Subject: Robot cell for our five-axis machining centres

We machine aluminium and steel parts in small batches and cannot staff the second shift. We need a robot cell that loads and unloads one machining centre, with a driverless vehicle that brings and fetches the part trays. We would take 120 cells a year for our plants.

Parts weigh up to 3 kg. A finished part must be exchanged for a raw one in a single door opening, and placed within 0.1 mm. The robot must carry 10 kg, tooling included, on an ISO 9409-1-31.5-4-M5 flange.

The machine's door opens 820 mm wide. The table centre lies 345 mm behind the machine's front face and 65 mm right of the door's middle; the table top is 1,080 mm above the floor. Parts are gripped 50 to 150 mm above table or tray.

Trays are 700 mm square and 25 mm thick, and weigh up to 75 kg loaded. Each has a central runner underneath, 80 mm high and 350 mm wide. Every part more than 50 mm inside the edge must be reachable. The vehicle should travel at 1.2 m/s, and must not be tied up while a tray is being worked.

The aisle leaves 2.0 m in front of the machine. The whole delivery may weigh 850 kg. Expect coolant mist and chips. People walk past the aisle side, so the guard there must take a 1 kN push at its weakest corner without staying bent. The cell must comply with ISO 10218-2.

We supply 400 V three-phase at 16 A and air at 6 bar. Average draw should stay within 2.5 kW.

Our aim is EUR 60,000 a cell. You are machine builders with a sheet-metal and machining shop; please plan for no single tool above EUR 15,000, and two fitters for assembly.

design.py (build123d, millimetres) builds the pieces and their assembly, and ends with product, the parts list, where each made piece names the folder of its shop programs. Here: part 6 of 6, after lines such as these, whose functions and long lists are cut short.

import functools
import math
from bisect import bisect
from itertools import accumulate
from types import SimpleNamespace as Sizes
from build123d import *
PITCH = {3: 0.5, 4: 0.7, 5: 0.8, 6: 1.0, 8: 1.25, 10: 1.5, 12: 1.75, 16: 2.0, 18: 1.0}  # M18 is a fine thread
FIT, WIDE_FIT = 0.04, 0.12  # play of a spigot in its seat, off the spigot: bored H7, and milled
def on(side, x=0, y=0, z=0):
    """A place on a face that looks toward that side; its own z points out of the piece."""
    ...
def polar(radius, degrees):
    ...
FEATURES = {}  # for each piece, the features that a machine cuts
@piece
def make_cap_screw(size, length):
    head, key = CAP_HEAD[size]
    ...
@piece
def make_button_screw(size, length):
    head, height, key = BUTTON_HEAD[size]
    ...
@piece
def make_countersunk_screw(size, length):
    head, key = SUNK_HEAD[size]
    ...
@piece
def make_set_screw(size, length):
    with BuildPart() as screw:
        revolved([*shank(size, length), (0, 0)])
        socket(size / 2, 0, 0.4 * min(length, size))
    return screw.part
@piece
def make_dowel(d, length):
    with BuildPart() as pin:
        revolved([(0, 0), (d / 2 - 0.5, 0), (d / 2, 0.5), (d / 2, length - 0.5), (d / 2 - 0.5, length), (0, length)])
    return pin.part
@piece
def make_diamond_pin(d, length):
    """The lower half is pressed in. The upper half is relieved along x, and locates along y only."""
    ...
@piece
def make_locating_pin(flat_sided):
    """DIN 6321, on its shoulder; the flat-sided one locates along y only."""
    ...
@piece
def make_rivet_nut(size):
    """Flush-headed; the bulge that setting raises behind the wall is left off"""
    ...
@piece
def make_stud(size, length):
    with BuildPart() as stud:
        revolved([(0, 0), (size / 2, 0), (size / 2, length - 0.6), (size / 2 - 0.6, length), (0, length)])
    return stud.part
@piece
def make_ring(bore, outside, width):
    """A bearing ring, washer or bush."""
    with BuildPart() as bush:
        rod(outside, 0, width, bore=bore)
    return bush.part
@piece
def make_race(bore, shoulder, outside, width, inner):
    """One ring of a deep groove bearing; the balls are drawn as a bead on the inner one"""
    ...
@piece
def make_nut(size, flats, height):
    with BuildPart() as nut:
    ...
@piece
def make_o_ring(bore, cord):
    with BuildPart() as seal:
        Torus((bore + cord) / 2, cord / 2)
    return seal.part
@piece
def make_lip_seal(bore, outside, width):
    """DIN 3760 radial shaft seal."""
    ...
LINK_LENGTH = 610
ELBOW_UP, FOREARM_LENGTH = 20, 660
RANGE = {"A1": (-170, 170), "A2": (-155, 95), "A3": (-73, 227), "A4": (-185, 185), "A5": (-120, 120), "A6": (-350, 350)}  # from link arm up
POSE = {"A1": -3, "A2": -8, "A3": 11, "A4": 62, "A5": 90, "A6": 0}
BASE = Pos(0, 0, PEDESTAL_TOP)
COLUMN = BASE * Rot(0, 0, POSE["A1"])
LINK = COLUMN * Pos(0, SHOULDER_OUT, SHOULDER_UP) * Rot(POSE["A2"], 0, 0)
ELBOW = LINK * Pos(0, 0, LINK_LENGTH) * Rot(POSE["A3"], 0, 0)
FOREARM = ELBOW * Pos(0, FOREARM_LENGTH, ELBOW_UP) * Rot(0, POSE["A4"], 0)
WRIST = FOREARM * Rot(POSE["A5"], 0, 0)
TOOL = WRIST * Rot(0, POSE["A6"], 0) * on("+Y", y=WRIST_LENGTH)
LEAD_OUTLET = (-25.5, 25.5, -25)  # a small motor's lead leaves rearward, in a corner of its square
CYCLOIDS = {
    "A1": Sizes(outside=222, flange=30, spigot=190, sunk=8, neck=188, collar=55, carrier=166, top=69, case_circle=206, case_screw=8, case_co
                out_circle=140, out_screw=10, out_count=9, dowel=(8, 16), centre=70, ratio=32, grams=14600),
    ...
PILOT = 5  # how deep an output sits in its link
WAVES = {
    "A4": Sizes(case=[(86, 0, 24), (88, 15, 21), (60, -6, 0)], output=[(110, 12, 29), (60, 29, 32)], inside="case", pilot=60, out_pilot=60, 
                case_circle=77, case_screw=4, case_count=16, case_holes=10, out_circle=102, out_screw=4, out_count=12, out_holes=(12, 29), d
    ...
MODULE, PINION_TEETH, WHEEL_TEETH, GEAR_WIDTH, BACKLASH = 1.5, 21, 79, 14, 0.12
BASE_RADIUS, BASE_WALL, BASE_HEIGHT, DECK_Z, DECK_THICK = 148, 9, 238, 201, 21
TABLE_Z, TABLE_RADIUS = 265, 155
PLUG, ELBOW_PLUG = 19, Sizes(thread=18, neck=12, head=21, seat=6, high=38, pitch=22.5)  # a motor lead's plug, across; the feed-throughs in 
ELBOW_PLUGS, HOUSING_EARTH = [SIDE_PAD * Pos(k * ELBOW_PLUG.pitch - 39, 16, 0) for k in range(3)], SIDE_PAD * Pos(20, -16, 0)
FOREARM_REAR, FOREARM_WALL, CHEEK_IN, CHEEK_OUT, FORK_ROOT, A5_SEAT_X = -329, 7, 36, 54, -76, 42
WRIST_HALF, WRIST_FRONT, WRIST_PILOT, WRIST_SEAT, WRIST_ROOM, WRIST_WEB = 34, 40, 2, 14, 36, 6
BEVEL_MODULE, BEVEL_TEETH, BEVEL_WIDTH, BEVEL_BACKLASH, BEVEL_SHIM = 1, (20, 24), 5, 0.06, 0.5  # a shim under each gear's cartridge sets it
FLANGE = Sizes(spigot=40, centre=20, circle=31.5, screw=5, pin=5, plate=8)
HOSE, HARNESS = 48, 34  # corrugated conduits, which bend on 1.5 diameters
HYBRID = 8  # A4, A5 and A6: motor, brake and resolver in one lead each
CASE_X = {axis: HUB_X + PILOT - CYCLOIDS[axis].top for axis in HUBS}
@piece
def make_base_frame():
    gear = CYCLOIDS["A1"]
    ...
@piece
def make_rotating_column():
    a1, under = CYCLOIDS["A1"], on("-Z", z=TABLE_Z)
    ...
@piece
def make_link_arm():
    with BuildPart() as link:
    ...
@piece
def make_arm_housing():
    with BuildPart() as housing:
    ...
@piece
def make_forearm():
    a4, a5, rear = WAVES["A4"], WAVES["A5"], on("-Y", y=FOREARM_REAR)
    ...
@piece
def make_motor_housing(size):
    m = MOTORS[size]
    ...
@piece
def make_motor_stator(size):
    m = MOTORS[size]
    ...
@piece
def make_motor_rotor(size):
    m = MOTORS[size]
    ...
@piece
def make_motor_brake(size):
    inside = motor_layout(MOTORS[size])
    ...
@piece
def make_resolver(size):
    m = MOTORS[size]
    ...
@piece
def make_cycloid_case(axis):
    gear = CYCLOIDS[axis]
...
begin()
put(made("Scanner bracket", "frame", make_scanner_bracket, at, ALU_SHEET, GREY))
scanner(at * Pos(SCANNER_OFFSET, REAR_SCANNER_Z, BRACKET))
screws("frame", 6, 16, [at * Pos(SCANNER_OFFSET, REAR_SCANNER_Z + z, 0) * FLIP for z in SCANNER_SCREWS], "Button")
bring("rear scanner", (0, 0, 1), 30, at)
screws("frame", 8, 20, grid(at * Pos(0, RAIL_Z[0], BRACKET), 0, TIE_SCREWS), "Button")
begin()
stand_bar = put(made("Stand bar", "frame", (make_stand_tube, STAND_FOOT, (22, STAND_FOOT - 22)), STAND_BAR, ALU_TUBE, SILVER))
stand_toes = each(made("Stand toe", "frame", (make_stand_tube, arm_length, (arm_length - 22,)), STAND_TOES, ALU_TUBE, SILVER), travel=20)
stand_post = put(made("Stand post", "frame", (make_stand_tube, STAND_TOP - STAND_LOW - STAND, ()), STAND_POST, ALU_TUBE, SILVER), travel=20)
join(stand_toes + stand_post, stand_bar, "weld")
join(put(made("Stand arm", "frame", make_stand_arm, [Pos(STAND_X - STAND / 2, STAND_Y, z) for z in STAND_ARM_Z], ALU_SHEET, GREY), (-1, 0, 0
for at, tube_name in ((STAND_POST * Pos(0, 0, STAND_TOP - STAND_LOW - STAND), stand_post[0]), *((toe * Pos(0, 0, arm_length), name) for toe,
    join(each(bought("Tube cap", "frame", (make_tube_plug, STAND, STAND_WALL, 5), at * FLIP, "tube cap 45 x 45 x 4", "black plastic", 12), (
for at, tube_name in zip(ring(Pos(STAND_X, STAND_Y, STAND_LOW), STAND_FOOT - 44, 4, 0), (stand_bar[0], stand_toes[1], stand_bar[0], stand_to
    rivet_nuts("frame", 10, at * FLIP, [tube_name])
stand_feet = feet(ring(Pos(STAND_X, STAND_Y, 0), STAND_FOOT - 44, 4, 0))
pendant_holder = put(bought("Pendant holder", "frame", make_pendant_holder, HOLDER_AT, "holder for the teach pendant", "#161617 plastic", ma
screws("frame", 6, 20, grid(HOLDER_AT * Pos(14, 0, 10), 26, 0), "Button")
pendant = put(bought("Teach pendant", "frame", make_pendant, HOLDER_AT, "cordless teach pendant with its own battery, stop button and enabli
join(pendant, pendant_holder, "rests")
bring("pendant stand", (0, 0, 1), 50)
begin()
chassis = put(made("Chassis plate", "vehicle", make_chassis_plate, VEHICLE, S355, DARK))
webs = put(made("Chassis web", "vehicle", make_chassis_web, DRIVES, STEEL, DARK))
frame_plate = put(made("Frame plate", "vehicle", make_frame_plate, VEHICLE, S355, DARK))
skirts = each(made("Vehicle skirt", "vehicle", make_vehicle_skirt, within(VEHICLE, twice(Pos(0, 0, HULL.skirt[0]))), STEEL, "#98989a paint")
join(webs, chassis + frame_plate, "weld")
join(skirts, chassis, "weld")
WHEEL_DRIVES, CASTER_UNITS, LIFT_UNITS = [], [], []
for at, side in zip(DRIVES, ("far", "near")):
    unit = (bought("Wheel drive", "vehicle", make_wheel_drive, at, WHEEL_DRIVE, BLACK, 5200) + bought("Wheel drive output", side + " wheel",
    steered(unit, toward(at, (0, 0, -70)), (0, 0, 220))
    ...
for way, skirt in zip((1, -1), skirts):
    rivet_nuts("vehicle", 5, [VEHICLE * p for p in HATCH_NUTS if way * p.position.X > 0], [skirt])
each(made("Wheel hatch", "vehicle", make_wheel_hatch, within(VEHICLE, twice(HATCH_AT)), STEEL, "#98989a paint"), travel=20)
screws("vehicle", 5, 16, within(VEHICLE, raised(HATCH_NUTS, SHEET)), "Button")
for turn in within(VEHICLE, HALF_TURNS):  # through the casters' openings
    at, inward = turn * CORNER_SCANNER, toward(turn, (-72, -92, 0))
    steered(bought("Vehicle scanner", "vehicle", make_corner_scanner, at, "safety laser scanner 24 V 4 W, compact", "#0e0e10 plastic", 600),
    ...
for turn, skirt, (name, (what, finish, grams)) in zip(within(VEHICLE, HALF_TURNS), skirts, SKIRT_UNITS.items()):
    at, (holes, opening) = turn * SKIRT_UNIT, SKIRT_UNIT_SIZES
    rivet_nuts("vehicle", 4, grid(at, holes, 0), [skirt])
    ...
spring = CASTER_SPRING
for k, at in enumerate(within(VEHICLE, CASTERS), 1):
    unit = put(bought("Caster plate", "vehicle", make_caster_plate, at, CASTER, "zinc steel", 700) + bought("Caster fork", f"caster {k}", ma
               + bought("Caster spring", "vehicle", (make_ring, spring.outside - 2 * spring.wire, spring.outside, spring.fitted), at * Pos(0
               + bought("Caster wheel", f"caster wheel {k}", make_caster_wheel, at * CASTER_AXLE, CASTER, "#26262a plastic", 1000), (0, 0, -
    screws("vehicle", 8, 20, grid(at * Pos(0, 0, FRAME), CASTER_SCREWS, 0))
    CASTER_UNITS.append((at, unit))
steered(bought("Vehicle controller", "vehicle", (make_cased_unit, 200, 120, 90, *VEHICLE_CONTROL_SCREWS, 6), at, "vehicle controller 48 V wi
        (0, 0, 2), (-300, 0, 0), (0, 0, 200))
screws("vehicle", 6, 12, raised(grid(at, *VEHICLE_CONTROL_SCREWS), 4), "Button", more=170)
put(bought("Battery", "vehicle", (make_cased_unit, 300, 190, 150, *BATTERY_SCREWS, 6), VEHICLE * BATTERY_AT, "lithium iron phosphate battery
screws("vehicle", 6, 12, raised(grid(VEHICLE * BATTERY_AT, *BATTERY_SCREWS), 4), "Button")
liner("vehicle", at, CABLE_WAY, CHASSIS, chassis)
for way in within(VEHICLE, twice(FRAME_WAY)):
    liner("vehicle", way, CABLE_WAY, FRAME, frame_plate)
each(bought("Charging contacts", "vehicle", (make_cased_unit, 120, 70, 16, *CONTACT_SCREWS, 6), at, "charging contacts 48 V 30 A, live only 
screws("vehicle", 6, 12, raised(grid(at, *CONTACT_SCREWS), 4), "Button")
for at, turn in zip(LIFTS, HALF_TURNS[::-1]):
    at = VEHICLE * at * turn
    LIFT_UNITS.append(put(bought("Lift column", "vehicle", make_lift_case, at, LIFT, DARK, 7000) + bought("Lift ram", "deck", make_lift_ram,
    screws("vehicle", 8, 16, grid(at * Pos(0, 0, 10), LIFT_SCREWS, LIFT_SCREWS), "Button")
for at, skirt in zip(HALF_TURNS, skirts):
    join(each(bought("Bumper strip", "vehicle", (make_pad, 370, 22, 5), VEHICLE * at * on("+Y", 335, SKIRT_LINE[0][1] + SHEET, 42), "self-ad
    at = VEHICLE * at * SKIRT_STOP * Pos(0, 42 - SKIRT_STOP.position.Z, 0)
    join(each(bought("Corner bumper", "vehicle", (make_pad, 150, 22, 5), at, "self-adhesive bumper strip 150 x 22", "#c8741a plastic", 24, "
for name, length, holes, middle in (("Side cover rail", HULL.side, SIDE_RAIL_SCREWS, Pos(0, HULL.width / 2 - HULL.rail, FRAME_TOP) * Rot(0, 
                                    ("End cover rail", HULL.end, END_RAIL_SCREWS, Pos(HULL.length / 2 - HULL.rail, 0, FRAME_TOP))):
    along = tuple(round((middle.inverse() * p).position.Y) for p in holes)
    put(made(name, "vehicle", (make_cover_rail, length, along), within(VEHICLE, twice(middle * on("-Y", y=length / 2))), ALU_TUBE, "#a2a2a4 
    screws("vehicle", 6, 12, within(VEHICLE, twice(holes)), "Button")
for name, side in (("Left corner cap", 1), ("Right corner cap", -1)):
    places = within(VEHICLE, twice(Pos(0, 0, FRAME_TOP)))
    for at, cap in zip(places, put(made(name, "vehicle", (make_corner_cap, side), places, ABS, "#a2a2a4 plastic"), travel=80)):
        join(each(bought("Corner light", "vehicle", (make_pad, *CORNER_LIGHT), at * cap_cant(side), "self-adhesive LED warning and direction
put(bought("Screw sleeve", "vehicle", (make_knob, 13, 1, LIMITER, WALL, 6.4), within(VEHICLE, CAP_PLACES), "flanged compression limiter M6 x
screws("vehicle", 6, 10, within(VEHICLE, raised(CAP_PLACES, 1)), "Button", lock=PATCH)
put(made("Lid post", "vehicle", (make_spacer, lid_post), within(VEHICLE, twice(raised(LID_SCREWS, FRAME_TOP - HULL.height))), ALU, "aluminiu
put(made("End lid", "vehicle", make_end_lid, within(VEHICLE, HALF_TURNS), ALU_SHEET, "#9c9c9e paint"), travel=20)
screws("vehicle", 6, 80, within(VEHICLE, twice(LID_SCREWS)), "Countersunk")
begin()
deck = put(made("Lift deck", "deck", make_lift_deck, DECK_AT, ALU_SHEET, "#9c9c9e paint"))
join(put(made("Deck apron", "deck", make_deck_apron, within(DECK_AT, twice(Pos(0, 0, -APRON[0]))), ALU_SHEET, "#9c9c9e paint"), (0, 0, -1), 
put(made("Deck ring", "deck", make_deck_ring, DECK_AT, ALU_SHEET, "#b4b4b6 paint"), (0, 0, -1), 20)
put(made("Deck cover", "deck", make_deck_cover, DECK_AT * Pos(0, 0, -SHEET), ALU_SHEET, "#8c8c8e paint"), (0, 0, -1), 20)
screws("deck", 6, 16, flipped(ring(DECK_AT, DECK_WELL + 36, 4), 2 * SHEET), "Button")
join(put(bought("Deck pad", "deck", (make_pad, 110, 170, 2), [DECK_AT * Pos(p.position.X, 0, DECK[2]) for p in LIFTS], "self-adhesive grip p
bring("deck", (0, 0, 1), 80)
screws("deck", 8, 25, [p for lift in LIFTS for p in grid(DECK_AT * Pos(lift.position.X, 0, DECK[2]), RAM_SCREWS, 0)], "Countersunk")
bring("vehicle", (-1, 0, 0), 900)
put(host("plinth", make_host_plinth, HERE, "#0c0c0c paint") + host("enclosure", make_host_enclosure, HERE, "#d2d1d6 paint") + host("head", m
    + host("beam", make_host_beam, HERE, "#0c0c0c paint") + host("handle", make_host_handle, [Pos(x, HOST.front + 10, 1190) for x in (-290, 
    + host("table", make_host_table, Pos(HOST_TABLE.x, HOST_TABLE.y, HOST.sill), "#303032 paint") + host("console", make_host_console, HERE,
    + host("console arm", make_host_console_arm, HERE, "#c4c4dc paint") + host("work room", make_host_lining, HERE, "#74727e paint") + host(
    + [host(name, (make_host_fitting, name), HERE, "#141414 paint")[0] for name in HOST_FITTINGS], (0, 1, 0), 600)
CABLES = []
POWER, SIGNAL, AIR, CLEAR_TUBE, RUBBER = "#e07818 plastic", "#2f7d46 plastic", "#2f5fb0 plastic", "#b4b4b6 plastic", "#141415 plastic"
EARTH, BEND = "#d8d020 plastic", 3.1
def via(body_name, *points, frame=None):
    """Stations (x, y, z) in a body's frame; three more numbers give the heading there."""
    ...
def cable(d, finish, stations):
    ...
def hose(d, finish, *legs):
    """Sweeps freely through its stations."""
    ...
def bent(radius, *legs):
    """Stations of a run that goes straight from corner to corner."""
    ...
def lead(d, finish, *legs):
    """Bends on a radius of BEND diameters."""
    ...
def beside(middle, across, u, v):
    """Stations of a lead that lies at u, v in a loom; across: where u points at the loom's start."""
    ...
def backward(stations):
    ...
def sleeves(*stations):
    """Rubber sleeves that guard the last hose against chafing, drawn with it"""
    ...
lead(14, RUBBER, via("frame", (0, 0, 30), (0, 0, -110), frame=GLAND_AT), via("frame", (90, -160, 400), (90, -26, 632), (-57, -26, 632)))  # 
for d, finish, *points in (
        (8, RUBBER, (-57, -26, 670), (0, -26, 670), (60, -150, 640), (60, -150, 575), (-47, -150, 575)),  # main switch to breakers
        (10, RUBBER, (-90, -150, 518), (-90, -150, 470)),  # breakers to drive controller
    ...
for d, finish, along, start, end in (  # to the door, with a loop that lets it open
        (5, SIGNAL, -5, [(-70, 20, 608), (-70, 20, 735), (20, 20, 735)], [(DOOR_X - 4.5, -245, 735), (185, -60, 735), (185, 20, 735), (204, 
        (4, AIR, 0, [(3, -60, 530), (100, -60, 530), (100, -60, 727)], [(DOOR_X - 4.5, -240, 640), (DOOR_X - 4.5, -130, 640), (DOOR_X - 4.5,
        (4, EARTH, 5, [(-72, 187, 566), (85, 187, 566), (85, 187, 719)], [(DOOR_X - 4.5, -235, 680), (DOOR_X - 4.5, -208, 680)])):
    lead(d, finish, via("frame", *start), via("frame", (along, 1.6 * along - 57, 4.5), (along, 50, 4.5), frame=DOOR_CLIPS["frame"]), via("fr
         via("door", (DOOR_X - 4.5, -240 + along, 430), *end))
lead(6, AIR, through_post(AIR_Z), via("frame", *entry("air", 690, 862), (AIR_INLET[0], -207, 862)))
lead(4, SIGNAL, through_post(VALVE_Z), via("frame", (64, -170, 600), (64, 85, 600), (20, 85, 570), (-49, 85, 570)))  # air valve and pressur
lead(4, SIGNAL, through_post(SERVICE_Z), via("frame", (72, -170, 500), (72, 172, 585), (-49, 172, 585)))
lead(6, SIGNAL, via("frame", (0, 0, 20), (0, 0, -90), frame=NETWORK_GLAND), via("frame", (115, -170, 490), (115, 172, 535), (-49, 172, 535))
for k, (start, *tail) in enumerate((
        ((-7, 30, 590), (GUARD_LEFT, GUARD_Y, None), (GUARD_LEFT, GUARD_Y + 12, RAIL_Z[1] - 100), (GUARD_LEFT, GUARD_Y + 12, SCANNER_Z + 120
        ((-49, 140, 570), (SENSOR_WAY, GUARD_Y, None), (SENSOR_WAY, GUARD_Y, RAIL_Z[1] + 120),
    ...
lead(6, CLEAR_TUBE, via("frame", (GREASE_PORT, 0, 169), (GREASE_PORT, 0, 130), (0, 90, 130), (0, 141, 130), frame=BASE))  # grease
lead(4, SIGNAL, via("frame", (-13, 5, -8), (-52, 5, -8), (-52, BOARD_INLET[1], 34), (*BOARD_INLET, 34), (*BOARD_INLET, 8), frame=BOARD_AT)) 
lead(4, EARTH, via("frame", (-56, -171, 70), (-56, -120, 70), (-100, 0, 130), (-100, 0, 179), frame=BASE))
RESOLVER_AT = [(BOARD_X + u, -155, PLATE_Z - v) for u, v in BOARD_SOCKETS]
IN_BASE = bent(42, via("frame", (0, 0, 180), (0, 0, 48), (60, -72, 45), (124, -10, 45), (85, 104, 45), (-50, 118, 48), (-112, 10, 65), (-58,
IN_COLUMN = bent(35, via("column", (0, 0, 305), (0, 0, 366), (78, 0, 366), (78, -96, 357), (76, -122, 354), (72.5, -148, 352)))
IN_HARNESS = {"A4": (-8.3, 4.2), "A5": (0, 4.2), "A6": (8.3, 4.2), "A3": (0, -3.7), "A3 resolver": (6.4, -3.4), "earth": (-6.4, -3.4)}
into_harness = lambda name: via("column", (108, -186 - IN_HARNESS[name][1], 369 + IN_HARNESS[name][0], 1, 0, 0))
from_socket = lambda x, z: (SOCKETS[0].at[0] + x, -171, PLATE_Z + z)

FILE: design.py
for name, d, finish, (x, y), start, far in (  # power leads carry their brake's pair and an earth core
        ("A1", 8, POWER, polar(8.2, 60), from_socket(-8, -16), via("column", (48, -184, 350, -1, -0.1, 0), (-20, -187, 355, -1, 0, 0))),
        ("A2", 8, POWER, polar(8.2, 180), from_socket(8, -16), bent(25, via("column", (-8.2, 0, 340), (-8.2, 0, 395), (-25, 86, 436), (-138, 86, 436)))),
        ("A3", 7, POWER, polar(8.2, 120), from_socket(-8, 0), into_harness("A3")),
        ("A4", HYBRID, POWER, polar(8.2, 0), from_socket(8, 0), into_harness("A4")),
        ("A5", HYBRID, POWER, polar(8.2, 300), from_socket(-8, 16), into_harness("A5")),
        ("A6", HYBRID, POWER, polar(8.2, 240), from_socket(8, 16), into_harness("A6")),
        ("A1 resolver", 5, SIGNAL, polar(12.3, 210), RESOLVER_AT[0], via("column", (42, -186, 361, -1, -0.1, 0), (-15, -187, 371, -1, 0, 0))),
        ("A2 resolver", 5, SIGNAL, polar(12.3, 150), RESOLVER_AT[1], bent(16, via("column", (*polar(12.3, 150), 340), (*polar(12.3, 150), 415), (-25, 86, 464), (-138, 86, 464)))),
        ("A3 resolver", 5, SIGNAL, polar(12.3, 30), RESOLVER_AT[2], into_harness("A3 resolver")),
        ("air", 6, AIR, (0, 0), (AIR_INLET[0], -173, 62), via("column", (106, -186, 320, 1, 0, 0))),
        ("valves and sensors", 5, SIGNAL, polar(12.3, 330), (TOOL_INLET[0], -173, 118), via("column", (106, -186, 328, 1, 0, 0)))):
    low, high = backward(beside(IN_BASE, (1, 0, 0), x, -y)), beside(IN_COLUMN, toward(COLUMN, (1, 0, 0)), x, y)
    hose(d, finish, via("frame", (*start, 0, 1, 0), frame=BASE), low, high[:1] if name[:2] == "A2" else high, far)
    if name in ("A4", "A5", "A6"):  # the resolver's pairs branch off to the board
        hose(4, SIGNAL, via("frame", (*RESOLVER_AT[int(name[1]) - 1], 0, 1, 0), frame=BASE), low[:1])
lead(11, "#77797c plastic", via("column", (-20, -187, 355), (-62, -184, 355), (-60, -172, 408), (-22, -158, 450), (1, -136, 489)))  # A1 with brake
lead(9, "#77797c plastic", via("column", (-15, -187, 371), (-54, -187, 371), (-40, -176, 424), (5, -160, 455), (29, -136, 489)))  # A1 resolver
STRAP = lambda y: [(-42, y, 385), (-106, y, 385), (-106, y - 22, 345), (-106, y - 22, 321)]  # earth, to the column's lug and on from it
lead(4, EARTH, via("frame", (-100, 0, 179), (-100, 0, 110), (0, -12.3, 110), (0, -12.3, 180), frame=BASE), via("column", (0, -12.3, 305), (0, -12.3, 385), (-42, -12.3, 385), *STRAP(-60)))
hose(4, EARTH, bent(13, via("column", *STRAP(-56)[::-1], (-42, -5, 400), (10, 0, 385))), beside(IN_COLUMN, toward(COLUMN, (1, 0, 0)), -8.2, 0)[2:], into_harness("earth"))

# Harness: column box, link arm, side box. It enters and leaves the link arm on the axes, and its leads lie loose in the conduit, so that A2 and A3 twist them over a metre
# Beside the column it dips under the link arm, which lies back over it at the end of A2's range
hose(HARNESS, RUBBER, via("column", (92, -186, 369, 1, 0, 0), (128, -176, 361, 0.75, 0.47, -0.39), (157, -115, 331, 0.05, 1, -0.15), (198, 24, 336, 0.85, 0.85, 0.2), (265, 82, 408), (251, 130, 439)),
     via("link arm", (203, 0, 0, -1, 0, 0)))
sleeves(3)
IN_LINK = bent(34, via("link arm", (211, 0, 0), (163, 0, 0), (163, 0, 50), (180, 36, 118), (184, 36, 440), (168, 34, 505), (155.5, 0, 560), (155.5, 0, LINK_LENGTH), (200, 0, LINK_LENGTH)))
in_link = lambda name: beside(IN_LINK, toward(LINK, (0, 1, 0)), *IN_HARNESS[name])
for name, d, finish in (("A3", 7, POWER), ("A3 resolver", 5, SIGNAL), ("A4", HYBRID, POWER), ("A5", HYBRID, POWER), ("A6", HYBRID, POWER)):
    cable(d, finish, in_link(name))
lead(4, EARTH, via("link arm", (211, -6.4, -3.4), (180, -6.4, -3.4), (165, -24, 0), (143, -24, 0)))
hose(4, EARTH, bent(13, via("link arm", (143, -24, 0), (160, -24, 0), (162, -20, 20))), in_link("earth")[4:])
hose(HARNESS, RUBBER, via("link arm", (189, 0, LINK_LENGTH, 1, 0, 0), (198, 0, LINK_LENGTH, 1, 0, 0)),
     via("arm housing", (260, 62, 12, 0, 1, 0.25), (256, 150, 38, -0.1, 1, 0.2), (186, 219, 50, -1, 0, 0), (170, 219, 50, -1, 0, 0)))
lead(4, EARTH, via("arm housing", (180, 226, 46), (150, 226, 44), (128, 261, 27), (107, 261, 27)))
for k, at in enumerate(ELBOW_PLUGS):  # A4, A5 and A6 end on the feed-throughs
    lead(HYBRID, POWER, via("arm housing", (186, 212 + 7 * k, 53), (172, 209.5 + 10.4 * k, 53)), via("arm housing", (0, 0, ELBOW_PLUG.high + 13), (0, 0, ELBOW_PLUG.high), frame=ELBOW * at))
for (along, d), y0, over, y, z in zip(ARCH_LEADS[1], (219, 212.5), ([(111, 156, 88), (86, 112, 91), (38, -26, 91)], [(111, 169, 91), (79, 130, 91), (22, -14, 91)]), (-36, -28), (14, -14)):  # A3 and its resolver
    z0 = 39 + along
    lead(d, RUBBER, via("arm housing", (180, y0, 46), (158, y0, z0), (111, y0, z0), (111, over[0][1], z0), *over, (-50, y, 91), (-100, -58, z + 14), (-148, -58, z)))
lead(HYBRID, RUBBER, via("arm housing", (91, 202, 59), (33.7, 202, 53.5), (33.7, 244, 45.5)))  # A4
# The wrist's two leads are bought wound as a twin coil, which opens and closes as A4 turns; a metre of each lies between the feed-through and the forearm's grommet
WRIST_COIL = Sizes(x=22, y=104, z=16, radius=38, pitch=19, turns=3)
coil = [(WRIST_COIL.x + u, WRIST_COIL.y + WRIST_COIL.pitch * k / 8, WRIST_COIL.z + v, -v, WRIST_COIL.pitch / math.tau, u) for k in range(8 * WRIST_COIL.turns + 1) for u, v in [polar(WRIST_COIL.radius, 135 + 45 * k)]]
IN_HOUSING = bent(30, via("arm housing", (26.5, 190, 63), (26.5, 102, 67), (-5, 102, 45)))[:-1] + via("arm housing", *coil[1:], (-28, 194, 20, 0, 1, 0), (0, 270, ELBOW_UP, 0, 1, 0))
for way, at in zip((1, -1), ELBOW_PLUGS[1:]):
    x, y = -way * WRIST_SOCKETS[0] / 2, at.position.Y
    hose(HYBRID, RUBBER, bent(25, via("arm housing", (91, y, 59), (26.5 + 4.5 * way, y, 60), (26.5 + 4.5 * way, 190, 63)))[:-1], beside(IN_HOUSING, toward(ELBOW, (1, 0, 0)), 4.5 * way, 0),
         bent(25, via("forearm", (-5 * way, -322, 0), (-5 * way, -304, 0), (x, -262, -9), (x, -262, 22))))
for x, y in ((29, -143), (-29, -213)):  # the motors' own leads
    to = -math.copysign(WRIST_SOCKETS[0] / 2, x)
    lead(HYBRID, RUBBER, via("forearm", (x, y, LEAD_OUTLET[1]), (to, y, 35 if x > 0 else 28), (to, -239, 35)))

# Dress pack: air and signals for the grippers, in one hose up to the side box and in a second from the elbow box
hose(HOSE, RUBBER, via("column", (92, -186, 324, 1, 0, 0), (161, -182, 313, 1, 0.12, 0), (289, -110, 346), (324, -10, 387), (320, 72, 428), (304, 135, 478)),
     via("link arm", (285, 0, 205, 0, 0, 1), (278, 0, 430, 0, 0, 1), (325, 8, 532), (377, 60, 616)), via("arm housing", (335, 190, 42), (252, 255, 42), (178, 263, 42, -1, 0, 0), (160, 263, 42, -1, 0, 0)))
sleeves(2, 5, 9)
for d, finish, way in ((6, AIR, 1), (5, SIGNAL, -1)):
    lead(d, finish, via("arm housing", (160, 266 - 4 * way, 42), (111, 266 - 4 * way, 42), (111, 266 - 4 * way, 104 - 4 * way), (114 - 3 * way, 150, 100), (104 - 3 * way, 100, 90), (82 - 4 * way, 5, 90),
                        (82 - 4 * way, 5, 131 + 4 * way), (40, -8, 131 + 4 * way)))
hose(HOSE, RUBBER, via("arm housing", (40, -8, 131, -1, 0, 0), (14, -8, 131, -1, 0, 0), (-80, 14, 138), (-120, 85, 146, -0.1, 1, 0.1), (-168, 132, 154, -1, 0, 0.1), (-215, 85, 160, 0, -1, 0), (-215, 40, 161, 0, -1, 0), (-208, -95, 161), (-135, -160, 166),
                       (-55, -100, 182), (-35, 0, 184), (-35, 100, 177, 0, 1, 0), (-14, 295, 177, 0, 1, 0), (-12, 350, 176)))
sleeves(2)
COIL_TURNS, COIL_RADIUS, COIL_PITCH = 6, 20, 14
for d, way in ((6, 1), (5, -1)):  # coiled, so that they stretch round the wrist in all its poses
    coil = [(-14 + way * u, 385 + COIL_PITCH * k / 4, 174 + way * v) for k in range(4 * COIL_TURNS + 1) for v, u in [polar(COIL_RADIUS, 90 * k)]]
    hose(d, RUBBER, via("arm housing", (-12, 350, 176 + 9 * way, 0, 1, 0), *coil, (20, 545, 140 + 9 * way)), via("tool", (-92, -65, 60 + 9 * way), (-92, 0, 60 + 9 * way, 0, 1, 0)))
for d, finish, *points in (  # to each gripper: open, shut, position sensors
        (4, CLEAR_TUBE, (-80, 14, 76), (-80, 14, 135), (-48, 14, 135)),
        (4, CLEAR_TUBE, (-88, 8, 76), (-88, 8, 146), (-48, 8, 146)),
        (3, CLEAR_TUBE, (-108, 6, 76), (-108, 6, 110), (-70, -14, 129), (-48, -14, 129)),
        (4, CLEAR_TUBE, (-68, 20, 76), (-68, 20, 98), (-36, 36, 98), (60, 36, 108), (76, 12, 108), (76, 12, 88)),
        (4, CLEAR_TUBE, (-100, 20, 76), (-100, 20, 104), (-36, 42, 104), (64, 42, 114), (64, 2, 114), (64, 2, 88)),
        (3, CLEAR_TUBE, (-116, 20, 76), (-116, 20, 110), (-36, 48, 110), (60, 48, 120), (60, -14, 120), (60, -14, 88))):
    lead(d, finish, via("tool", *points))

# Vehicle
for d, finish, *points in (
        (10, POWER, (-120, -95, 70), (-120, -165, 70), (-365, -175, 70), (-400, -100, 70), (-545, -12, 88), (-600, -12, 88)),  # battery to its isolator
        (10, POWER, (-600, 0, 112), (-545, 0, 112), (-400, -110, 112), (-365, -175, 150), (120, -175, 150), (365, -175, 70), (385, -40, 70), (440, -40, 70)),  # and on to the controller
        (4, SIGNAL, (560, 0, 100), (600, 0, 100)),  # sounder
        (4, SIGNAL, (560, -60, 100), (590, -60, 100), (590, -215, 100), (615, -215, 100)),  # start button
        (4, SIGNAL, (460, 75, 130), (460, 75, 170), (380, 150, 170), (-560, 150, 170), (-590, 170, 140), (-590, 215, 100), (-615, 215, 100)),  # start button
        (8, POWER, (-500, 0, CHASSIS_Z), (-500, 0, 85), (-385, 40, 70), (-365, 175, 70), (-185, 175, 70), (-120, 150, 70), (-120, 95, 70)),  # charging contacts
        (8, POWER, (440, 40, 70), (385, 40, 70), (365, 205, 70), (90, 205, 70), (38, 190, 70)),  # far wheel
        (8, POWER, (440, -60, 95), (395, -60, 95), (365, -200, 95), (42, -200, 95)),  # near wheel
        (6, POWER, (440, 70, 105), (380, 70, 105), (345, 100, 105), (310, 100, 105)),  # lift
        (6, POWER, (480, -60, 130), (480, -60, 160), (380, -125, 160), (-190, -125, 160), (-210, -115, 120), (-240, -115, 120)),  # lift
        (5, SIGNAL, (540, 60, 130), (540, 60, 150), (600, 150, 150), (600, 290, 150), (570, 318, 150)),  # scanner
        (5, SIGNAL, (500, -75, 130), (500, -75, 170), (380, -140, 170), (-540, -140, 170), (-600, -200, 150), (-600, -290, 150), (-570, -318, 150)),  # scanner
        (4, SIGNAL, (560, 60, 100), (600, 60, 100), (600, 290, 100), (548, 348, 100), (565, 365, 100)),  # stop button
        (4, SIGNAL, (520, -75, 130), (520, -75, 178), (380, -150, 178), (-560, -150, 178), (-610, -200, 100), (-600, -290, 100), (-548, -348, 100), (-565, -365, 100))):  # stop button
    lead(d, finish, via("vehicle", *points))
for end, side in CORNERS:  # corner lights
    (x, y, z), way, floor = cap_cant(1).position, FRAME_WAY.position.X, FRAME_TOP + 4
    corner = [(x, y, FRAME_TOP + z), (x, y, floor), (*CAP_NOTCH, floor), (512, 332, floor + 4), (way, 250, floor + 14), (way, 3, floor + 14), (way, 3, 160 if end < 0 else 130)]
    home = [(-380, 132 + 3 * side, 160), (380, 132 + 3 * side, 160), (480, 70 + 3 * side, 160), (480, 70 + 3 * side, 130)] * (end < 0)
    lead(3.5, "grey plastic", via("vehicle", *[(end * u, side * v, w) for u, v, w in corner], *home))

# ================================================================ MOTION

JOINTS, COUPLES, DRIVEN = [], [], []


def hinge(name, on_body, moves, at, way=(0, 0, 1), **more):
    JOINTS.append({"name": name, "type": "hinge", "on": on_body, "moves": moves, "at": spot(at), "axis": toward(at, way), **more})


AXES = {  # links, place, direction, rated and peak N m, degrees a second
    "A1": ("frame", "column", COLUMN * Pos(0, 0, DECK_Z + 35), (0, 0, 1), 490, 900, 220),
    "A2": ("column", "link arm", LINK * Pos(CASE_X["A2"] + 10, 0, 0), (1, 0, 0), 550, 1200, 210),
    "A3": ("link arm", "arm housing", ELBOW * Pos(CASE_X["A3"] + 8, 0, 0), (1, 0, 0), 245, 500, 270),
    "A4": ("arm housing", "forearm", ELBOW * A4_GEAR * Pos(0, 0, 9), (0, 0, 1), 38, 60, 380),
    "A5": ("forearm", "wrist", WRIST, (1, 0, 0), 31, 60, 310),
    "A6": ("wrist", "tool", WRIST * Pos(0, WRIST_FRONT + 11, 0), (0, 1, 0), 16, 28, 480)}
for axis, (fixed, moving, at, way, rated, peak, speed) in AXES.items():
    hinge(axis, fixed, moving, at, way, range=[end - POSE[axis] for end in RANGE[axis]])
    DRIVEN.append({"joint": axis, "by": MOTOR[axis].stator + MOTOR[axis].rotor, "rated": rated, "peak": peak, "speed": speed, "brake": True})
DRIVEN[-1]["with"] = "A5"  # the bevel pinion lies on the A5 axis and goes round with the wrist, so the A6 motor turns with A5 too

hinge("A1 input", "column", "A1 input", COLUMN * Pos(0, 0, TABLE_Z - 5))
hinge("A4 input", "arm housing", "A4 input", ELBOW * A4_GEAR * Pos(0, 0, 9))
hinge("A5 input", "forearm", "A5 input", FOREARM * on("+X", A5_SEAT_X + 7))
hinge("A6 input", "wrist", "A6 input", WRIST * on("+Y", y=WRIST_FRONT + 11))
hinge("A6 shaft", "wrist", "A6 shaft", SLEEVE_AT * Pos(0, 0, -10))
for axis, m in MOTOR.items():
    hinge(axis + " rotor", m.on, axis + " rotor", m.at * Pos(0, 0, -30))
for axis, follower, ratio in (("A1", "A1 input", CYCLOIDS["A1"].ratio), ("A2", "A2 rotor", CYCLOIDS["A2"].ratio), ("A3", "A3 rotor", CYCLOIDS["A3"].ratio),
                              *((axis, axis + " input", -gear.ratio) for axis, gear in WAVES.items())):
    COUPLES.append({"follows": follower, "drive": axis, "ratio": ratio, "between": GEARS[axis].core + GEARS[axis].output, "unit": True})
COUPLES.append({"follows": "A1 rotor", "drive": "A1 input", "ratio": WHEEL_TEETH / PINION_TEETH, "between": a1_pinion + a1_wheel})
COUPLES.append({"follows": "A6 shaft", "drive": "A6 input", "ratio": -BEVEL_TEETH[1] / BEVEL_TEETH[0], "between": bevel_pinion + bevel_wheel})
for axis, driven in (("A4", "A4 input"), ("A5", "A5 input"), ("A6", "A6 shaft")):
    COUPLES.append({"follows": axis + " rotor", "drive": driven, "between": BELTS[axis].driver + BELTS[axis].driven, "belt": BELTS[axis].belt[0]})

STOPS = []
for k, g in enumerate(GRIPPERS, 1):
    for side, way, jaw in zip("ab", (1, -1), g.jaws):
        JOINTS.append({"name": f"jaw {k}{side}", "type": "slide", "on": "tool", "moves": f"jaw {k}{side}", "at": spot(g.at, (way * (JAW_IN + JAW_OUT) / 2, 0, 48)),
                       "axis": toward(g.at, (way, 0, 0)), "range": [-GRIPPER.stroke / 2, GRIPPER.stroke / 2]})
        STOPS += [{"joint": f"jaw {k}{side}", "at": end, "between": [jaw, g.case]} for end in JOINTS[-1]["range"]]
    COUPLES.append({"follows": f"jaw {k}b", "drive": f"jaw {k}a", "ratio": 1, "between": g.jaws[::-1], "unit": True})
    DRIVEN.append({"joint": f"jaw {k}a", "by": [g.case, g.jaws[0]], "rated": 680, "peak": 750, "speed": 80})  # both jaws together, 340 N each

hinge("door latch", "door", "latch", LATCH_AT * Pos(0, 0, -5), range=[0, 90], holds_by="hand")  # its cam's weight keeps it shut
hinge("door", "frame", "door", HINGES[0], (0, 0, -1), range=[0, HINGE.opens], after={"door latch": 90}, holds_by="hand")
STOPS += [{"joint": "door latch", "at": end, "between": door_latch} for end in (0, 90)]
STOPS += [{"joint": "door", "at": 0, "between": door + posts[:1]}, {"joint": "door", "at": HINGE.opens, "between": DOOR_HINGES[0]}]

# It sets a tray on the supports 200 mm further in
JOINTS.append({"name": "travel", "type": "slide", "on": "frame", "moves": "vehicle", "at": spot(VEHICLE), "axis": [-1, 0, 0], "range": [-200, 900], "loose": True})
for w in WHEEL_DRIVES:
    hinge(w.name, "vehicle", w.name, w.at * Pos(0, 0, -15))
    DRIVEN.append({"joint": w.name, "by": w.unit, "rated": 40, "peak": 100, "speed": 955, "brake": True})
SPRINGS = []
for k, (at, (plate, fork, coil, _)) in enumerate(CASTER_UNITS, 1):
    JOINTS.append({"name": f"caster {k}", "type": "turn-slide", "on": "vehicle", "moves": f"caster {k}", "at": spot(at, (0, 0, -28)), "axis": [0, 0, 1], "range": [0, CASTER_TRAVEL]})
    STOPS += [{"joint": f"caster {k}.slide", "at": end, "between": [fork, plate]} for end in (0, CASTER_TRAVEL)]
    SPRINGS.append({"copy": coil, "from": ["vehicle", spot(at, (0, 0, spring.seat + spring.fitted))], "to": [f"caster {k}", spot(at, (0, 0, spring.seat))]})
    hinge(f"caster wheel {k}", f"caster {k}", f"caster wheel {k}", at * CASTER_AXLE)
JOINTS.append({"name": "lift", "type": "slide", "on": "vehicle", "moves": "deck", "at": spot(VEHICLE * LIFTS[0], (0, 0, 100)), "axis": [0, 0, 1], "range": [0, LIFT_STROKE]})
STOPS += [{"joint": "lift", "at": end, "between": LIFT_UNITS[0][::-1]} for end in (0, LIFT_STROKE)]
DRIVEN.append({"joint": "lift", "by": LIFT_UNITS[0], "rated": 15000, "peak": 18000, "speed": 20, "brake": True})  # both actuators, run in step; one is named

DRIVE_OFF = 400
TUCKED = {"A2": 20, "A3": -50, "A5": -120}


def driven_to(distance):
    turn = round(math.degrees(2 * distance / WHEEL_D))
    return {"travel": distance, "far wheel": -turn, "near wheel": turn}


SHOW = [{"move": {"A1": -8, "A2": -46, "A3": 37, "A4": -62, "A5": -174, "jaw 1a": 5}, "seconds": 1.2},  # into the machine
        {"move": {"A2": -57, "A3": 45, "A5": -171}, "seconds": 0.4},  # upright over the middle of its table
        {"move": {"jaw 1a": -5}, "seconds": 0.3},
        {"move": {"A2": -46, "A3": 37, "A5": -174}, "seconds": 0.3},
        {"move": {"A1": 0, **TUCKED}, "seconds": 0.9},
        {"move": {"A1": 93, "A6": 180, "lift": LIFT_STROKE}, "seconds": 1},
        {"move": {"A2": -64, "A3": -16, "A5": -103}, "seconds": 0.9},  # down to the dock
        {"move": {"jaw 1a": 5, "jaw 2a": -5}, "seconds": 0.3},
        {"move": {**TUCKED, **driven_to(DRIVE_OFF)}, "seconds": 1},
        {"move": {"A1": 0, "A6": 0, **driven_to(0)}, "seconds": 1},
        {"move": {"A2": 0, "A3": 0, "A4": 0, "A5": 0, "jaw 1a": 0, "jaw 2a": 0, "lift": 0}, "seconds": 0.8}]

def about(name):
    """A piece's entry; a bought unit lists its tapped holes."""
    entry = dict(PARTS[name].about)
    if "bought" in entry:
        holes = [(f, p) for f in FEATURES[id(PARTS[name].build())] if f.kind == "thread" for p in f.at]
        if holes:
            entry["threads"] = [{"male": False, "d": f.d, "pitch": PITCH[f.d], "from": spot(p), "to": spot(p, (0, 0, -f.depth))} for f, p in holes]
    return entry


def placed(name):
    return [place * PARTS[name].build() for place in PARTS[name].places]


if __name__ == "__main__":
    assembly = Compound(children=[
        *placed("Floor plate"),  # Floor plate
        *placed("Leg pad"),  # Leg pad
        *placed("Pedestal leg"),  # Pedestal leg
        *placed("Bottom plate"),  # Bottom plate
        *placed("Corner post"),  # Corner post
        *placed("Top plate"),  # Top plate
        *placed("Panel lug"),  # Panel lug
        *placed("Floor anchor"),  # Floor anchor
        *placed("Locating pin"),  # Locating pin
        *placed("Diamond pin"),  # Diamond pin
        *placed("Floor grommet"),  # Floor grommet
        *placed("Earth lug"),  # Earth lug
        *placed("Button screw M6x8"),  # Button screw M6x8
        *placed("Mounting panel"),  # Mounting panel
        *placed("Rivet nut M5"),  # Rivet nut M5
        *placed("Earth stud"),  # Earth stud
        *placed("Nut M6"),  # Nut M6
        *placed("Button screw M8x12"),  # Button screw M8x12
        *placed("Drive controller"),  # Drive controller
        *placed("Cap screw M5x16"),  # Cap screw M5x16
        *placed("Buffer module"),  # Buffer module
        *placed("Main switch"),  # Main switch
        *placed("Equipment rail"),  # Equipment rail
        *placed("Circuit breakers"),  # Circuit breakers
        *placed("Power supply"),  # Power supply
        *placed("Safety controller"),  # Safety controller
        *placed("Field bus module"),  # Field bus module
        *placed("Earth terminal"),  # Earth terminal
        *placed("Cable entry frame"),  # Cable entry frame
        *placed("Cap screw M5x25"),  # Cap screw M5x25
        *placed("Rotating column"),  # Rotating column
        *placed("Cable tube"),  # Cable tube
        *placed("Large motor housing"),  # Large motor housing
        *placed("Large motor stator"),  # Large motor stator
        *placed("Large motor rotor"),  # Large motor rotor
        *placed("Large motor brake"),  # Large motor brake
        *placed("Large motor resolver"),  # Large motor resolver
        *placed("Large motor bearing"),  # Large motor bearing
        *placed("A1 pinion"),  # A1 pinion
        *placed("Pinion washer"),  # Pinion washer
        *placed("Button screw M6x12, thread lock"),  # Button screw M6x12, thread lock
        *placed("Cap screw M8x25, thread lock"),  # Cap screw M8x25, thread lock
        *placed("Grease plug"),  # Grease plug
        *placed("Button screw M6x8, thread lock"),  # Button screw M6x8, thread lock
        *placed("Cable liner 13x7"),  # Cable liner 13x7
        *placed("Stop pin"),  # Stop pin
        *placed("A1 reducer input"),  # A1 reducer input
        *placed("A1 reducer case"),  # A1 reducer case
        *placed("A1 reducer carrier"),  # A1 reducer carrier
        *placed("A1 main bearing"),  # A1 main bearing
        *placed("A1 input bearing"),  # A1 input bearing
        *placed("A1 O-ring"),  # A1 O-ring
        *placed("A1 centre gear"),  # A1 centre gear
        *placed("Cap screw M5x16, thread lock"),  # Cap screw M5x16, thread lock
        *placed("Cap screw M8x40, thread lock"),  # Cap screw M8x40, thread lock
        *placed("Base frame"),  # Base frame
        *placed("Stop buffer"),  # Stop buffer
        *placed("Tube seal"),  # Tube seal
        *placed("Cover ring"),  # Cover ring
        *placed("Cap screw M4x12, nylon patch"),  # Cap screw M4x12, nylon patch
        *placed("Diamond pin 8x16"),  # Diamond pin 8x16
        *placed("Dowel 8x16"),  # Dowel 8x16
        *placed("Cap screw M10x30, thread lock"),  # Cap screw M10x30, thread lock
        *placed("Grease elbow"),  # Grease elbow
        *placed("Grease nipple"),  # Grease nipple
        *placed("Cap screw M16x45"),  # Cap screw M16x45
        *placed("Connector plate"),  # Connector plate
        *placed("Board standoff"),  # Board standoff
        *placed("Rivet nut M4"),  # Rivet nut M4
        *placed("Motor socket"),  # Motor socket
        *placed("Cap screw M4x16"),  # Cap screw M4x16
        *placed("Data socket"),  # Data socket
        *placed("Air coupling"),  # Air coupling
        *placed("Lock nut M14"),  # Lock nut M14
        *placed("Tool socket"),  # Tool socket
        *placed("Lock nut M12"),  # Lock nut M12
        *placed("Resolver board"),  # Resolver board
        *placed("Cap screw M3x6"),  # Cap screw M3x6
        *placed("Cap screw M5x10"),  # Cap screw M5x10
        *placed("Shaft seal"),  # Shaft seal
        *placed("A2 reducer input gear"),  # A2 reducer input gear
        *placed("A2 reducer case"),  # A2 reducer case
        *placed("A2 reducer carrier"),  # A2 reducer carrier
        *placed("A2 main bearing"),  # A2 main bearing
        *placed("A2 O-ring"),  # A2 O-ring
        *placed("Cap screw M6x45, thread lock"),  # Cap screw M6x45, thread lock
        *placed("Stop peg"),  # Stop peg
        *placed("Stop buffer A2"),  # Stop buffer A2
        *placed("A2 motor cover"),  # A2 motor cover
        *placed("Cap screw M5x12, nylon patch"),  # Cap screw M5x12, nylon patch
        *placed("Column hose box"),  # Column hose box
        *placed("Cap screw M5x65, nylon patch"),  # Cap screw M5x65, nylon patch
        *placed("Link arm"),  # Link arm
        *placed("Elbow stop peg"),  # Elbow stop peg
        *placed("Dowel 6x16"),  # Dowel 6x16
        *placed("Arm housing"),  # Arm housing
        *placed("A3 reducer input gear"),  # A3 reducer input gear
        *placed("A3 reducer case"),  # A3 reducer case
        *placed("A3 reducer carrier"),  # A3 reducer carrier
        *placed("A3 main bearing"),  # A3 main bearing
        *placed("A3 O-ring"),  # A3 O-ring
        *placed("Cap screw M6x35, thread lock"),  # Cap screw M6x35, thread lock
        *placed("Medium motor housing"),  # Medium motor housing
        *placed("Medium motor stator"),  # Medium motor stator
        *placed("Medium motor rotor"),  # Medium motor rotor
        *placed("Medium motor brake"),  # Medium motor brake
        *placed("Medium motor resolver"),  # Medium motor resolver
        *placed("Medium motor bearing"),  # Medium motor bearing
        *placed("Cap screw M6x20, thread lock"),  # Cap screw M6x20, thread lock
        *placed("Cap screw M5x80, thread lock"),  # Cap screw M5x80, thread lock
        *placed("Stop buffer A3"),  # Stop buffer A3
        *placed("Cap screw M8x30, thread lock"),  # Cap screw M8x30, thread lock
        *placed("Lower hub cap"),  # Lower hub cap
        *placed("Button screw M4x12, nylon patch"),  # Button screw M4x12, nylon patch
        *placed("Upper hub cap"),  # Upper hub cap
        *placed("Forearm"),  # Forearm
        *placed("Wrist body"),  # Wrist body
        *placed("Dowel 3x8"),  # Dowel 3x8
        *placed("A5 reducer case"),  # A5 reducer case
        *placed("A5 reducer output"),  # A5 reducer output
        *placed("A5 wave generator"),  # A5 wave generator
        *placed("A5 input bearing"),  # A5 input bearing
        *placed("Cap screw M4x16, thread lock"),  # Cap screw M4x16, thread lock
        *placed("Cap screw M5x14, thread lock"),  # Cap screw M5x14, thread lock
        *placed("Fork bearing inner ring"),  # Fork bearing inner ring
        *placed("Fork bearing outer ring"),  # Fork bearing outer ring
        *placed("Fork spring"),  # Fork spring
        *placed("Wrist seal"),  # Wrist seal
        *placed("Bevel shim"),  # Bevel shim
        *placed("Bearing sleeve"),  # Bearing sleeve
        *placed("Shaft bearing inner ring"),  # Shaft bearing inner ring
        *placed("Shaft bearing outer ring"),  # Shaft bearing outer ring
        *placed("Bevel shaft"),  # Bevel shaft
        *placed("Bevel pinion"),  # Bevel pinion
        *placed("Cross pin"),  # Cross pin
        *placed("Cap screw M4x12, thread lock"),  # Cap screw M4x12, thread lock
        *placed("Shaft spacer"),  # Shaft spacer
        *placed("Wheel shim"),  # Wheel shim
        *placed("A6 reducer case"),  # A6 reducer case
        *placed("A6 reducer output"),  # A6 reducer output
        *placed("A6 wave generator"),  # A6 wave generator
        *placed("A6 input bearing"),  # A6 input bearing
        *placed("Bevel wheel"),  # Bevel wheel
        *placed("Cap screw M3x30, thread lock"),  # Cap screw M3x30, thread lock
        *placed("Tool flange"),  # Tool flange
        *placed("Diamond pin 3x12"),  # Diamond pin 3x12
        *placed("Cap screw M3x16, thread lock"),  # Cap screw M3x16, thread lock
        *placed("Gauge plug"),  # Gauge plug
        *placed("Small pulley"),  # Small pulley
        *placed("Pulley set screw, thread lock"),  # Pulley set screw, thread lock
        *placed("Small motor housing"),  # Small motor housing
        *placed("Small motor stator"),  # Small motor stator
        *placed("Small motor rotor"),  # Small motor rotor
        *placed("Small motor brake"),  # Small motor brake
        *placed("Small motor resolver"),  # Small motor resolver
        *placed("Small motor bearing"),  # Small motor bearing
        *placed("Motor plate"),  # Motor plate
        *placed("Cap screw M4x10, thread lock"),  # Cap screw M4x10, thread lock
        *placed("A5 belt"),  # A5 belt
        *placed("A6 belt"),  # A6 belt
        *placed("Diamond pin 4x12"),  # Diamond pin 4x12
        *placed("Lead tube"),  # Lead tube
        *placed("Lead grommet"),  # Lead grommet
        *placed("A4 reducer case"),  # A4 reducer case
        *placed("A4 reducer output"),  # A4 reducer output
        *placed("A4 wave generator"),  # A4 wave generator
        *placed("A4 input bearing"),  # A4 input bearing
        *placed("Cap screw M4x25, thread lock"),  # Cap screw M4x25, thread lock
        *placed("A4 plate"),  # A4 plate
        *placed("Large pulley"),  # Large pulley
        *placed("A4 motor bridge"),  # A4 motor bridge
        *placed("Button screw M4x10, thread lock"),  # Button screw M4x10, thread lock
        *placed("Cap screw M4x30, thread lock"),  # Cap screw M4x30, thread lock
        *placed("A4 belt"),  # A4 belt
        *placed("Cap screw M6x25, thread lock"),  # Cap screw M6x25, thread lock
        *placed("Belt cover"),  # Belt cover
        *placed("Service cover"),  # Service cover
        *placed("Wrist connector"),  # Wrist connector
        *placed("Tool pin"),  # Tool pin
        *placed("Gripper adapter"),  # Gripper adapter
        *placed("Centring sleeve"),  # Centring sleeve
        *placed("Gripper neck"),  # Gripper neck
        *placed("Gripper body"),  # Gripper body
        *placed("Gripper jaw"),  # Gripper jaw
        *placed("Gripper counter jaw"),  # Gripper counter jaw
        *placed("Cap screw M5x75, thread lock"),  # Cap screw M5x75, thread lock
        *placed("Finger"),  # Finger
        *placed("Cap screw M5x45, thread lock"),  # Cap screw M5x45, thread lock
        *placed("Valve plate"),  # Valve plate
        *placed("Valve block"),  # Valve block
        *placed("Cap screw M4x20, thread lock"),  # Cap screw M4x20, thread lock
        *placed("Dress post"),  # Dress post
        *placed("Dress plate"),  # Dress plate
        *placed("Rivet nut M6"),  # Rivet nut M6
        *placed("Cable liner 26x5"),  # Cable liner 26x5
        *placed("Button screw M6x35, thread lock"),  # Button screw M6x35, thread lock
        *placed("Star holder"),  # Star holder
        *placed("Button screw M6x25, nylon patch"),  # Button screw M6x25, nylon patch
        *placed("Elbow hose box"),  # Elbow hose box
        *placed("Elbow connector"),  # Elbow connector
        *placed("Housing vent"),  # Housing vent
        *placed("Side hose box"),  # Side hose box
        *placed("Air line grommet"),  # Air line grommet
        *placed("Motor lead grommet"),  # Motor lead grommet
        *placed("Cap screw M5x80, nylon patch"),  # Cap screw M5x80, nylon patch
        *placed("Hose holder"),  # Hose holder
        *placed("Cap screw M8x30, nylon patch"),  # Cap screw M8x30, nylon patch
        *placed("Cap screw M8x25, nylon patch"),  # Cap screw M8x25, nylon patch
        *placed("Nut M8"),  # Nut M8
        *placed("Cable clip"),  # Cable clip
        *placed("Cable hood"),  # Cable hood
        *placed("Hood cheek"),  # Hood cheek
        *placed("Hood plug"),  # Hood plug
        *placed("Cap screw M5x40"),  # Cap screw M5x40
        *placed("Front wall"),  # Front wall
        *placed("Wall seal"),  # Wall seal
        *placed("Supply gland"),  # Supply gland
        *placed("Lock nut M32"),  # Lock nut M32
        *placed("Network gland"),  # Network gland
        *placed("Lock nut M16"),  # Lock nut M16
        *placed("Right door"),  # Right door
        *placed("Hinged door seal"),  # Hinged door seal
        *placed("Switch handle"),  # Switch handle
        *placed("Stop button"),  # Stop button
        *placed("Filter fan"),  # Filter fan
        *placed("Hinge stud"),  # Hinge stud
        *placed("Hinge leaf"),  # Hinge leaf
        *placed("Hinge bracket"),  # Hinge bracket
        *placed("Latch spindle"),  # Latch spindle
        *placed("Latch housing"),  # Latch housing
        *placed("Lock nut M22"),  # Lock nut M22
        *placed("Button screw M6x12"),  # Button screw M6x12
        *placed("Latch cam"),  # Latch cam
        *placed("Button screw M5x8, thread lock"),  # Button screw M5x8, thread lock
        *placed("Rear wall"),  # Rear wall
        *placed("Left door"),  # Left door
        *placed("Door seal"),  # Door seal
        *placed("Outlet filter"),  # Outlet filter
        *placed("Cable liner 10x83"),  # Cable liner 10x83
        *placed("Air unit"),  # Air unit
        *placed("Button screw M8x20"),  # Button screw M8x20
        *placed("Service panel"),  # Service panel
        *placed("Service flap"),  # Service flap
        *placed("Button screw M4x16"),  # Button screw M4x16
        *placed("Cable liner 20x83"),  # Cable liner 20x83
        *placed("Dowel 8x20"),  # Dowel 8x20
        *placed("Dock stub"),  # Dock stub
        *placed("Dock plate"),  # Dock plate
        *placed("Near tray support"),  # Near tray support
        *placed("Far tray support"),  # Far tray support
        *placed("Strip post"),  # Strip post
        *placed("Dock strip"),  # Dock strip
        *placed("Rivet nut M10"),  # Rivet nut M10
        *placed("Levelling foot"),  # Levelling foot
        *placed("Cap screw M6x65"),  # Cap screw M6x65
        *placed("Bottom rail"),  # Bottom rail
        *placed("Guard upright"),  # Guard upright
        *placed("Cable bush"),  # Cable bush
        *placed("Left middle rail"),  # Left middle rail
        *placed("Right middle rail"),  # Right middle rail
        *placed("Left guard post"),  # Left guard post
        *placed("Right guard post"),  # Right guard post
        *placed("Top rail"),  # Top rail
        *placed("Guard tie"),  # Guard tie
        *placed("Tie plate"),  # Tie plate
        *placed("Foot insert"),  # Foot insert
        *placed("Rivet nut M8"),  # Rivet nut M8
        *placed("Grommet"),  # Grommet
        *placed("Cable liner 10x3"),  # Cable liner 10x3
        *placed("Hand hole plug"),  # Hand hole plug
        *placed("Guard sheet"),  # Guard sheet
        *placed("Guard washer"),  # Guard washer
        *placed("Button screw M6x16"),  # Button screw M6x16
        *placed("Guard switch"),  # Guard switch
        *placed("Button screw M6x20, nylon patch"),  # Button screw M6x20, nylon patch
        *placed("Lifting eye"),  # Lifting eye
        *placed("Lamp bracket"),  # Lamp bracket
        *placed("Signal column"),  # Signal column
        *placed("Radio bracket"),  # Radio bracket
        *placed("Button screw M6x25"),  # Button screw M6x25
        *placed("Radio box"),  # Radio box
        *placed("Cap screw M4x12"),  # Cap screw M4x12
        *placed("Sensor fork"),  # Sensor fork
        *placed("Dock sensor"),  # Dock sensor
        *placed("Dock sensor front"),  # Dock sensor front
        *placed("Cap screw M5x16, nylon patch"),  # Cap screw M5x16, nylon patch
        *placed("Safety scanner"),  # Safety scanner
        *placed("Scanner cap"),  # Scanner cap
        *placed("Cap screw M6x12"),  # Cap screw M6x12
        *placed("Scanner bracket"),  # Scanner bracket
        *placed("Stand bar"),  # Stand bar
        *placed("Stand toe"),  # Stand toe
        *placed("Stand post"),  # Stand post
        *placed("Stand arm"),  # Stand arm
        *placed("Tube cap"),  # Tube cap
        *placed("Pendant holder"),  # Pendant holder
        *placed("Button screw M6x20"),  # Button screw M6x20
        *placed("Teach pendant"),  # Teach pendant
        *placed("Chassis plate"),  # Chassis plate
        *placed("Chassis web"),  # Chassis web
        *placed("Frame plate"),  # Frame plate
        *placed("Vehicle skirt"),  # Vehicle skirt
        *placed("Wheel drive"),  # Wheel drive
        *placed("Wheel drive output"),  # Wheel drive output
        *placed("Cap screw M8x20, thread lock"),  # Cap screw M8x20, thread lock
        *placed("Drive wheel"),  # Drive wheel
        *placed("Wheel hatch"),  # Wheel hatch
        *placed("Button screw M5x16, thread lock"),  # Button screw M5x16, thread lock
        *placed("Vehicle scanner"),  # Vehicle scanner
        *placed("Vehicle stop button"),  # Vehicle stop button
        *placed("Sounder"),  # Sounder
        *placed("Button screw M4x16, thread lock"),  # Button screw M4x16, thread lock
        *placed("Start button"),  # Start button
        *placed("Battery isolator"),  # Battery isolator
        *placed("Caster plate"),  # Caster plate
        *placed("Caster fork"),  # Caster fork
        *placed("Caster spring"),  # Caster spring
        *placed("Caster wheel"),  # Caster wheel
        *placed("Vehicle controller"),  # Vehicle controller
        *placed("Battery"),  # Battery
        *placed("Cable liner 20x8"),  # Cable liner 20x8
        *placed("Charging contacts"),  # Charging contacts
        *placed("Lift column"),  # Lift column
        *placed("Lift ram"),  # Lift ram
        *placed("Button screw M8x16, thread lock"),  # Button screw M8x16, thread lock
        *placed("Bumper strip"),  # Bumper strip
        *placed("Corner bumper"),  # Corner bumper
        *placed("Side cover rail"),  # Side cover rail
        *placed("End cover rail"),  # End cover rail
        *placed("Left corner cap"),  # Left corner cap
        *placed("Corner light"),  # Corner light
        *placed("Right corner cap"),  # Right corner cap
        *placed("Screw sleeve"),  # Screw sleeve
        *placed("Button screw M6x10, nylon patch"),  # Button screw M6x10, nylon patch
        *placed("Lid post"),  # Lid post
        *placed("End lid"),  # End lid
        *placed("Countersunk screw M6x80, thread lock"),  # Countersunk screw M6x80, thread lock
        *placed("Lift deck"),  # Lift deck
        *placed("Deck apron"),  # Deck apron
        *placed("Deck ring"),  # Deck ring
        *placed("Deck cover"),  # Deck cover
        *placed("Button screw M6x16, thread lock"),  # Button screw M6x16, thread lock
        *placed("Deck pad"),  # Deck pad
        *placed("Countersunk screw M8x25, thread lock"),  # Countersunk screw M8x25, thread lock
        *placed("Machining centre plinth"),  # Machining centre plinth
        *placed("Machining centre enclosure"),  # Machining centre enclosure
        *placed("Machining centre head"),  # Machining centre head
        *placed("Machining centre apron"),  # Machining centre apron
        *placed("Machining centre beam"),  # Machining centre beam
        *placed("Machining centre handle"),  # Machining centre handle
        *placed("Machining centre table"),  # Machining centre table
        *placed("Machining centre console"),  # Machining centre console
        *placed("Machining centre console arm"),  # Machining centre console arm
        *placed("Machining centre work room"),  # Machining centre work room
        *placed("Machining centre front panel"),  # Machining centre front panel
        *placed("Machining centre saddle drive"),  # Machining centre saddle drive
        *placed("Machining centre cable chain"),  # Machining centre cable chain
        *placed("Machining centre rear drive"),  # Machining centre rear drive
        *placed("Machining centre door drive"),  # Machining centre door drive
        *placed("Machining centre cabinet lock"),  # Machining centre cabinet lock
    ])

    product = {
        "name": "Machine tending cell with six-axis robot arm",
        "yearly": 120,
        "pieces": {name: about(name) for name in PARTS},
        "bodies": BODIES,
        "joins": JOINS,
        "joints": JOINTS,
        "stops": STOPS,
        "couples": COUPLES,
        "springs": SPRINGS,
        "drives": DRIVEN,
        "tools": [{"on": tool_flange[0], "at": spot(TOOL), "payload_kg": 10}],
        "tolerances": {"Base frame": held_close(on("+Z", z=DECK_Z - PILOT), CYCLOIDS["A1"], CYCLOIDS["A1"].carrier, 1.5, "H7"),
                       "Forearm": held_close(on("-Y", y=FOREARM_REAR), WAVES["A4"], WAVES["A4"].out_pilot, -2, "H7"),
                       "Tool flange": held_close(on("-Z"), WAVES["A6"], FLANGE.centre - FIT, 1, "h7")},
        "carries": [{"on": ["Near tray support-1", "Far tray support-1"], "newtons": 750}],
        # 400 V three-phase 16 A: supply gland in the wall, then main switch, breakers, drive controller and power supply, all on the mounting panel. The door carries 24 V and its earth only.
        # Earth, 2.5 mm2: terminal, every sheet of the cabinet, motor plug, and a lug each on base, column, link arm and arm housing; the forearm by the earth cores of both its motors' leads.
        # Drive controller, 565 V link: A1 and A2 (12 A peak), A3 (8 A), A4 to A6 (3 A) and their 24 V brakes (1 A each), by the motor cable and a lead each through the A1 tube;
        # A3 to A6 go on through the harness, A4 to A6 through an elbow connector each, A5 and A6 through their coil to the wrist connector.
        # Resolvers A1 to A6: resolver board in the base, 24 V 0.3 A, by the data cable. If the mains fail, the buffer module feeds it until the brakes have stopped the motors and the turns are stored.
        # 24 V 10 A from the power supply: brakes, safety controller, field bus module, fan, scanners, guard switch, signal column, radio box, dock sensor, air unit.
        # Grippers, four coils and four position sensors: field bus module, tool socket, A1 tube, dress pack, valve block.
        # Stop button, guard switch, both scanners, the machine's interlock and the radio box with the pendant's stop button and enabling switches: safety controller,
        # which takes the torque off the drive controller and drops the brakes. The drive controller's safe limits keep arm and tool 100 mm behind the guard.
        # Air, 6 bar: air unit outside the cabinet, base coupling, dress pack, valve block, two tubes to each gripper. It runs in tubes and bought units only, so spec lists no flows.
        # Vehicle, 48 V 40 A from its battery by the isolator: its controller drives both wheels (25 A peak) and both lifts (8 A) with their brakes and encoders; its scanners and stop buttons cut them.
        # A start button at either end switches it on and off, and resets a stop. Its four corner lights and its sounder, 24 V 0.5 A from the controller, warn before and while it moves.
        # It charges through the contacts under its chassis
        "cables": CABLES,
        "order": ORDER[0],
        "show": SHOW,
        "stands": False,
        "mounted": floor_plate + anchors + stand_feet,  # the pendant stand is not bolted down, it stands free on its feet
        "spec": {"grams": 800000, "volts": 400, "watts": 2500},  # the arm weighs 160 kg; pedestal, vehicle, grippers, guard and stand are estimates
    }
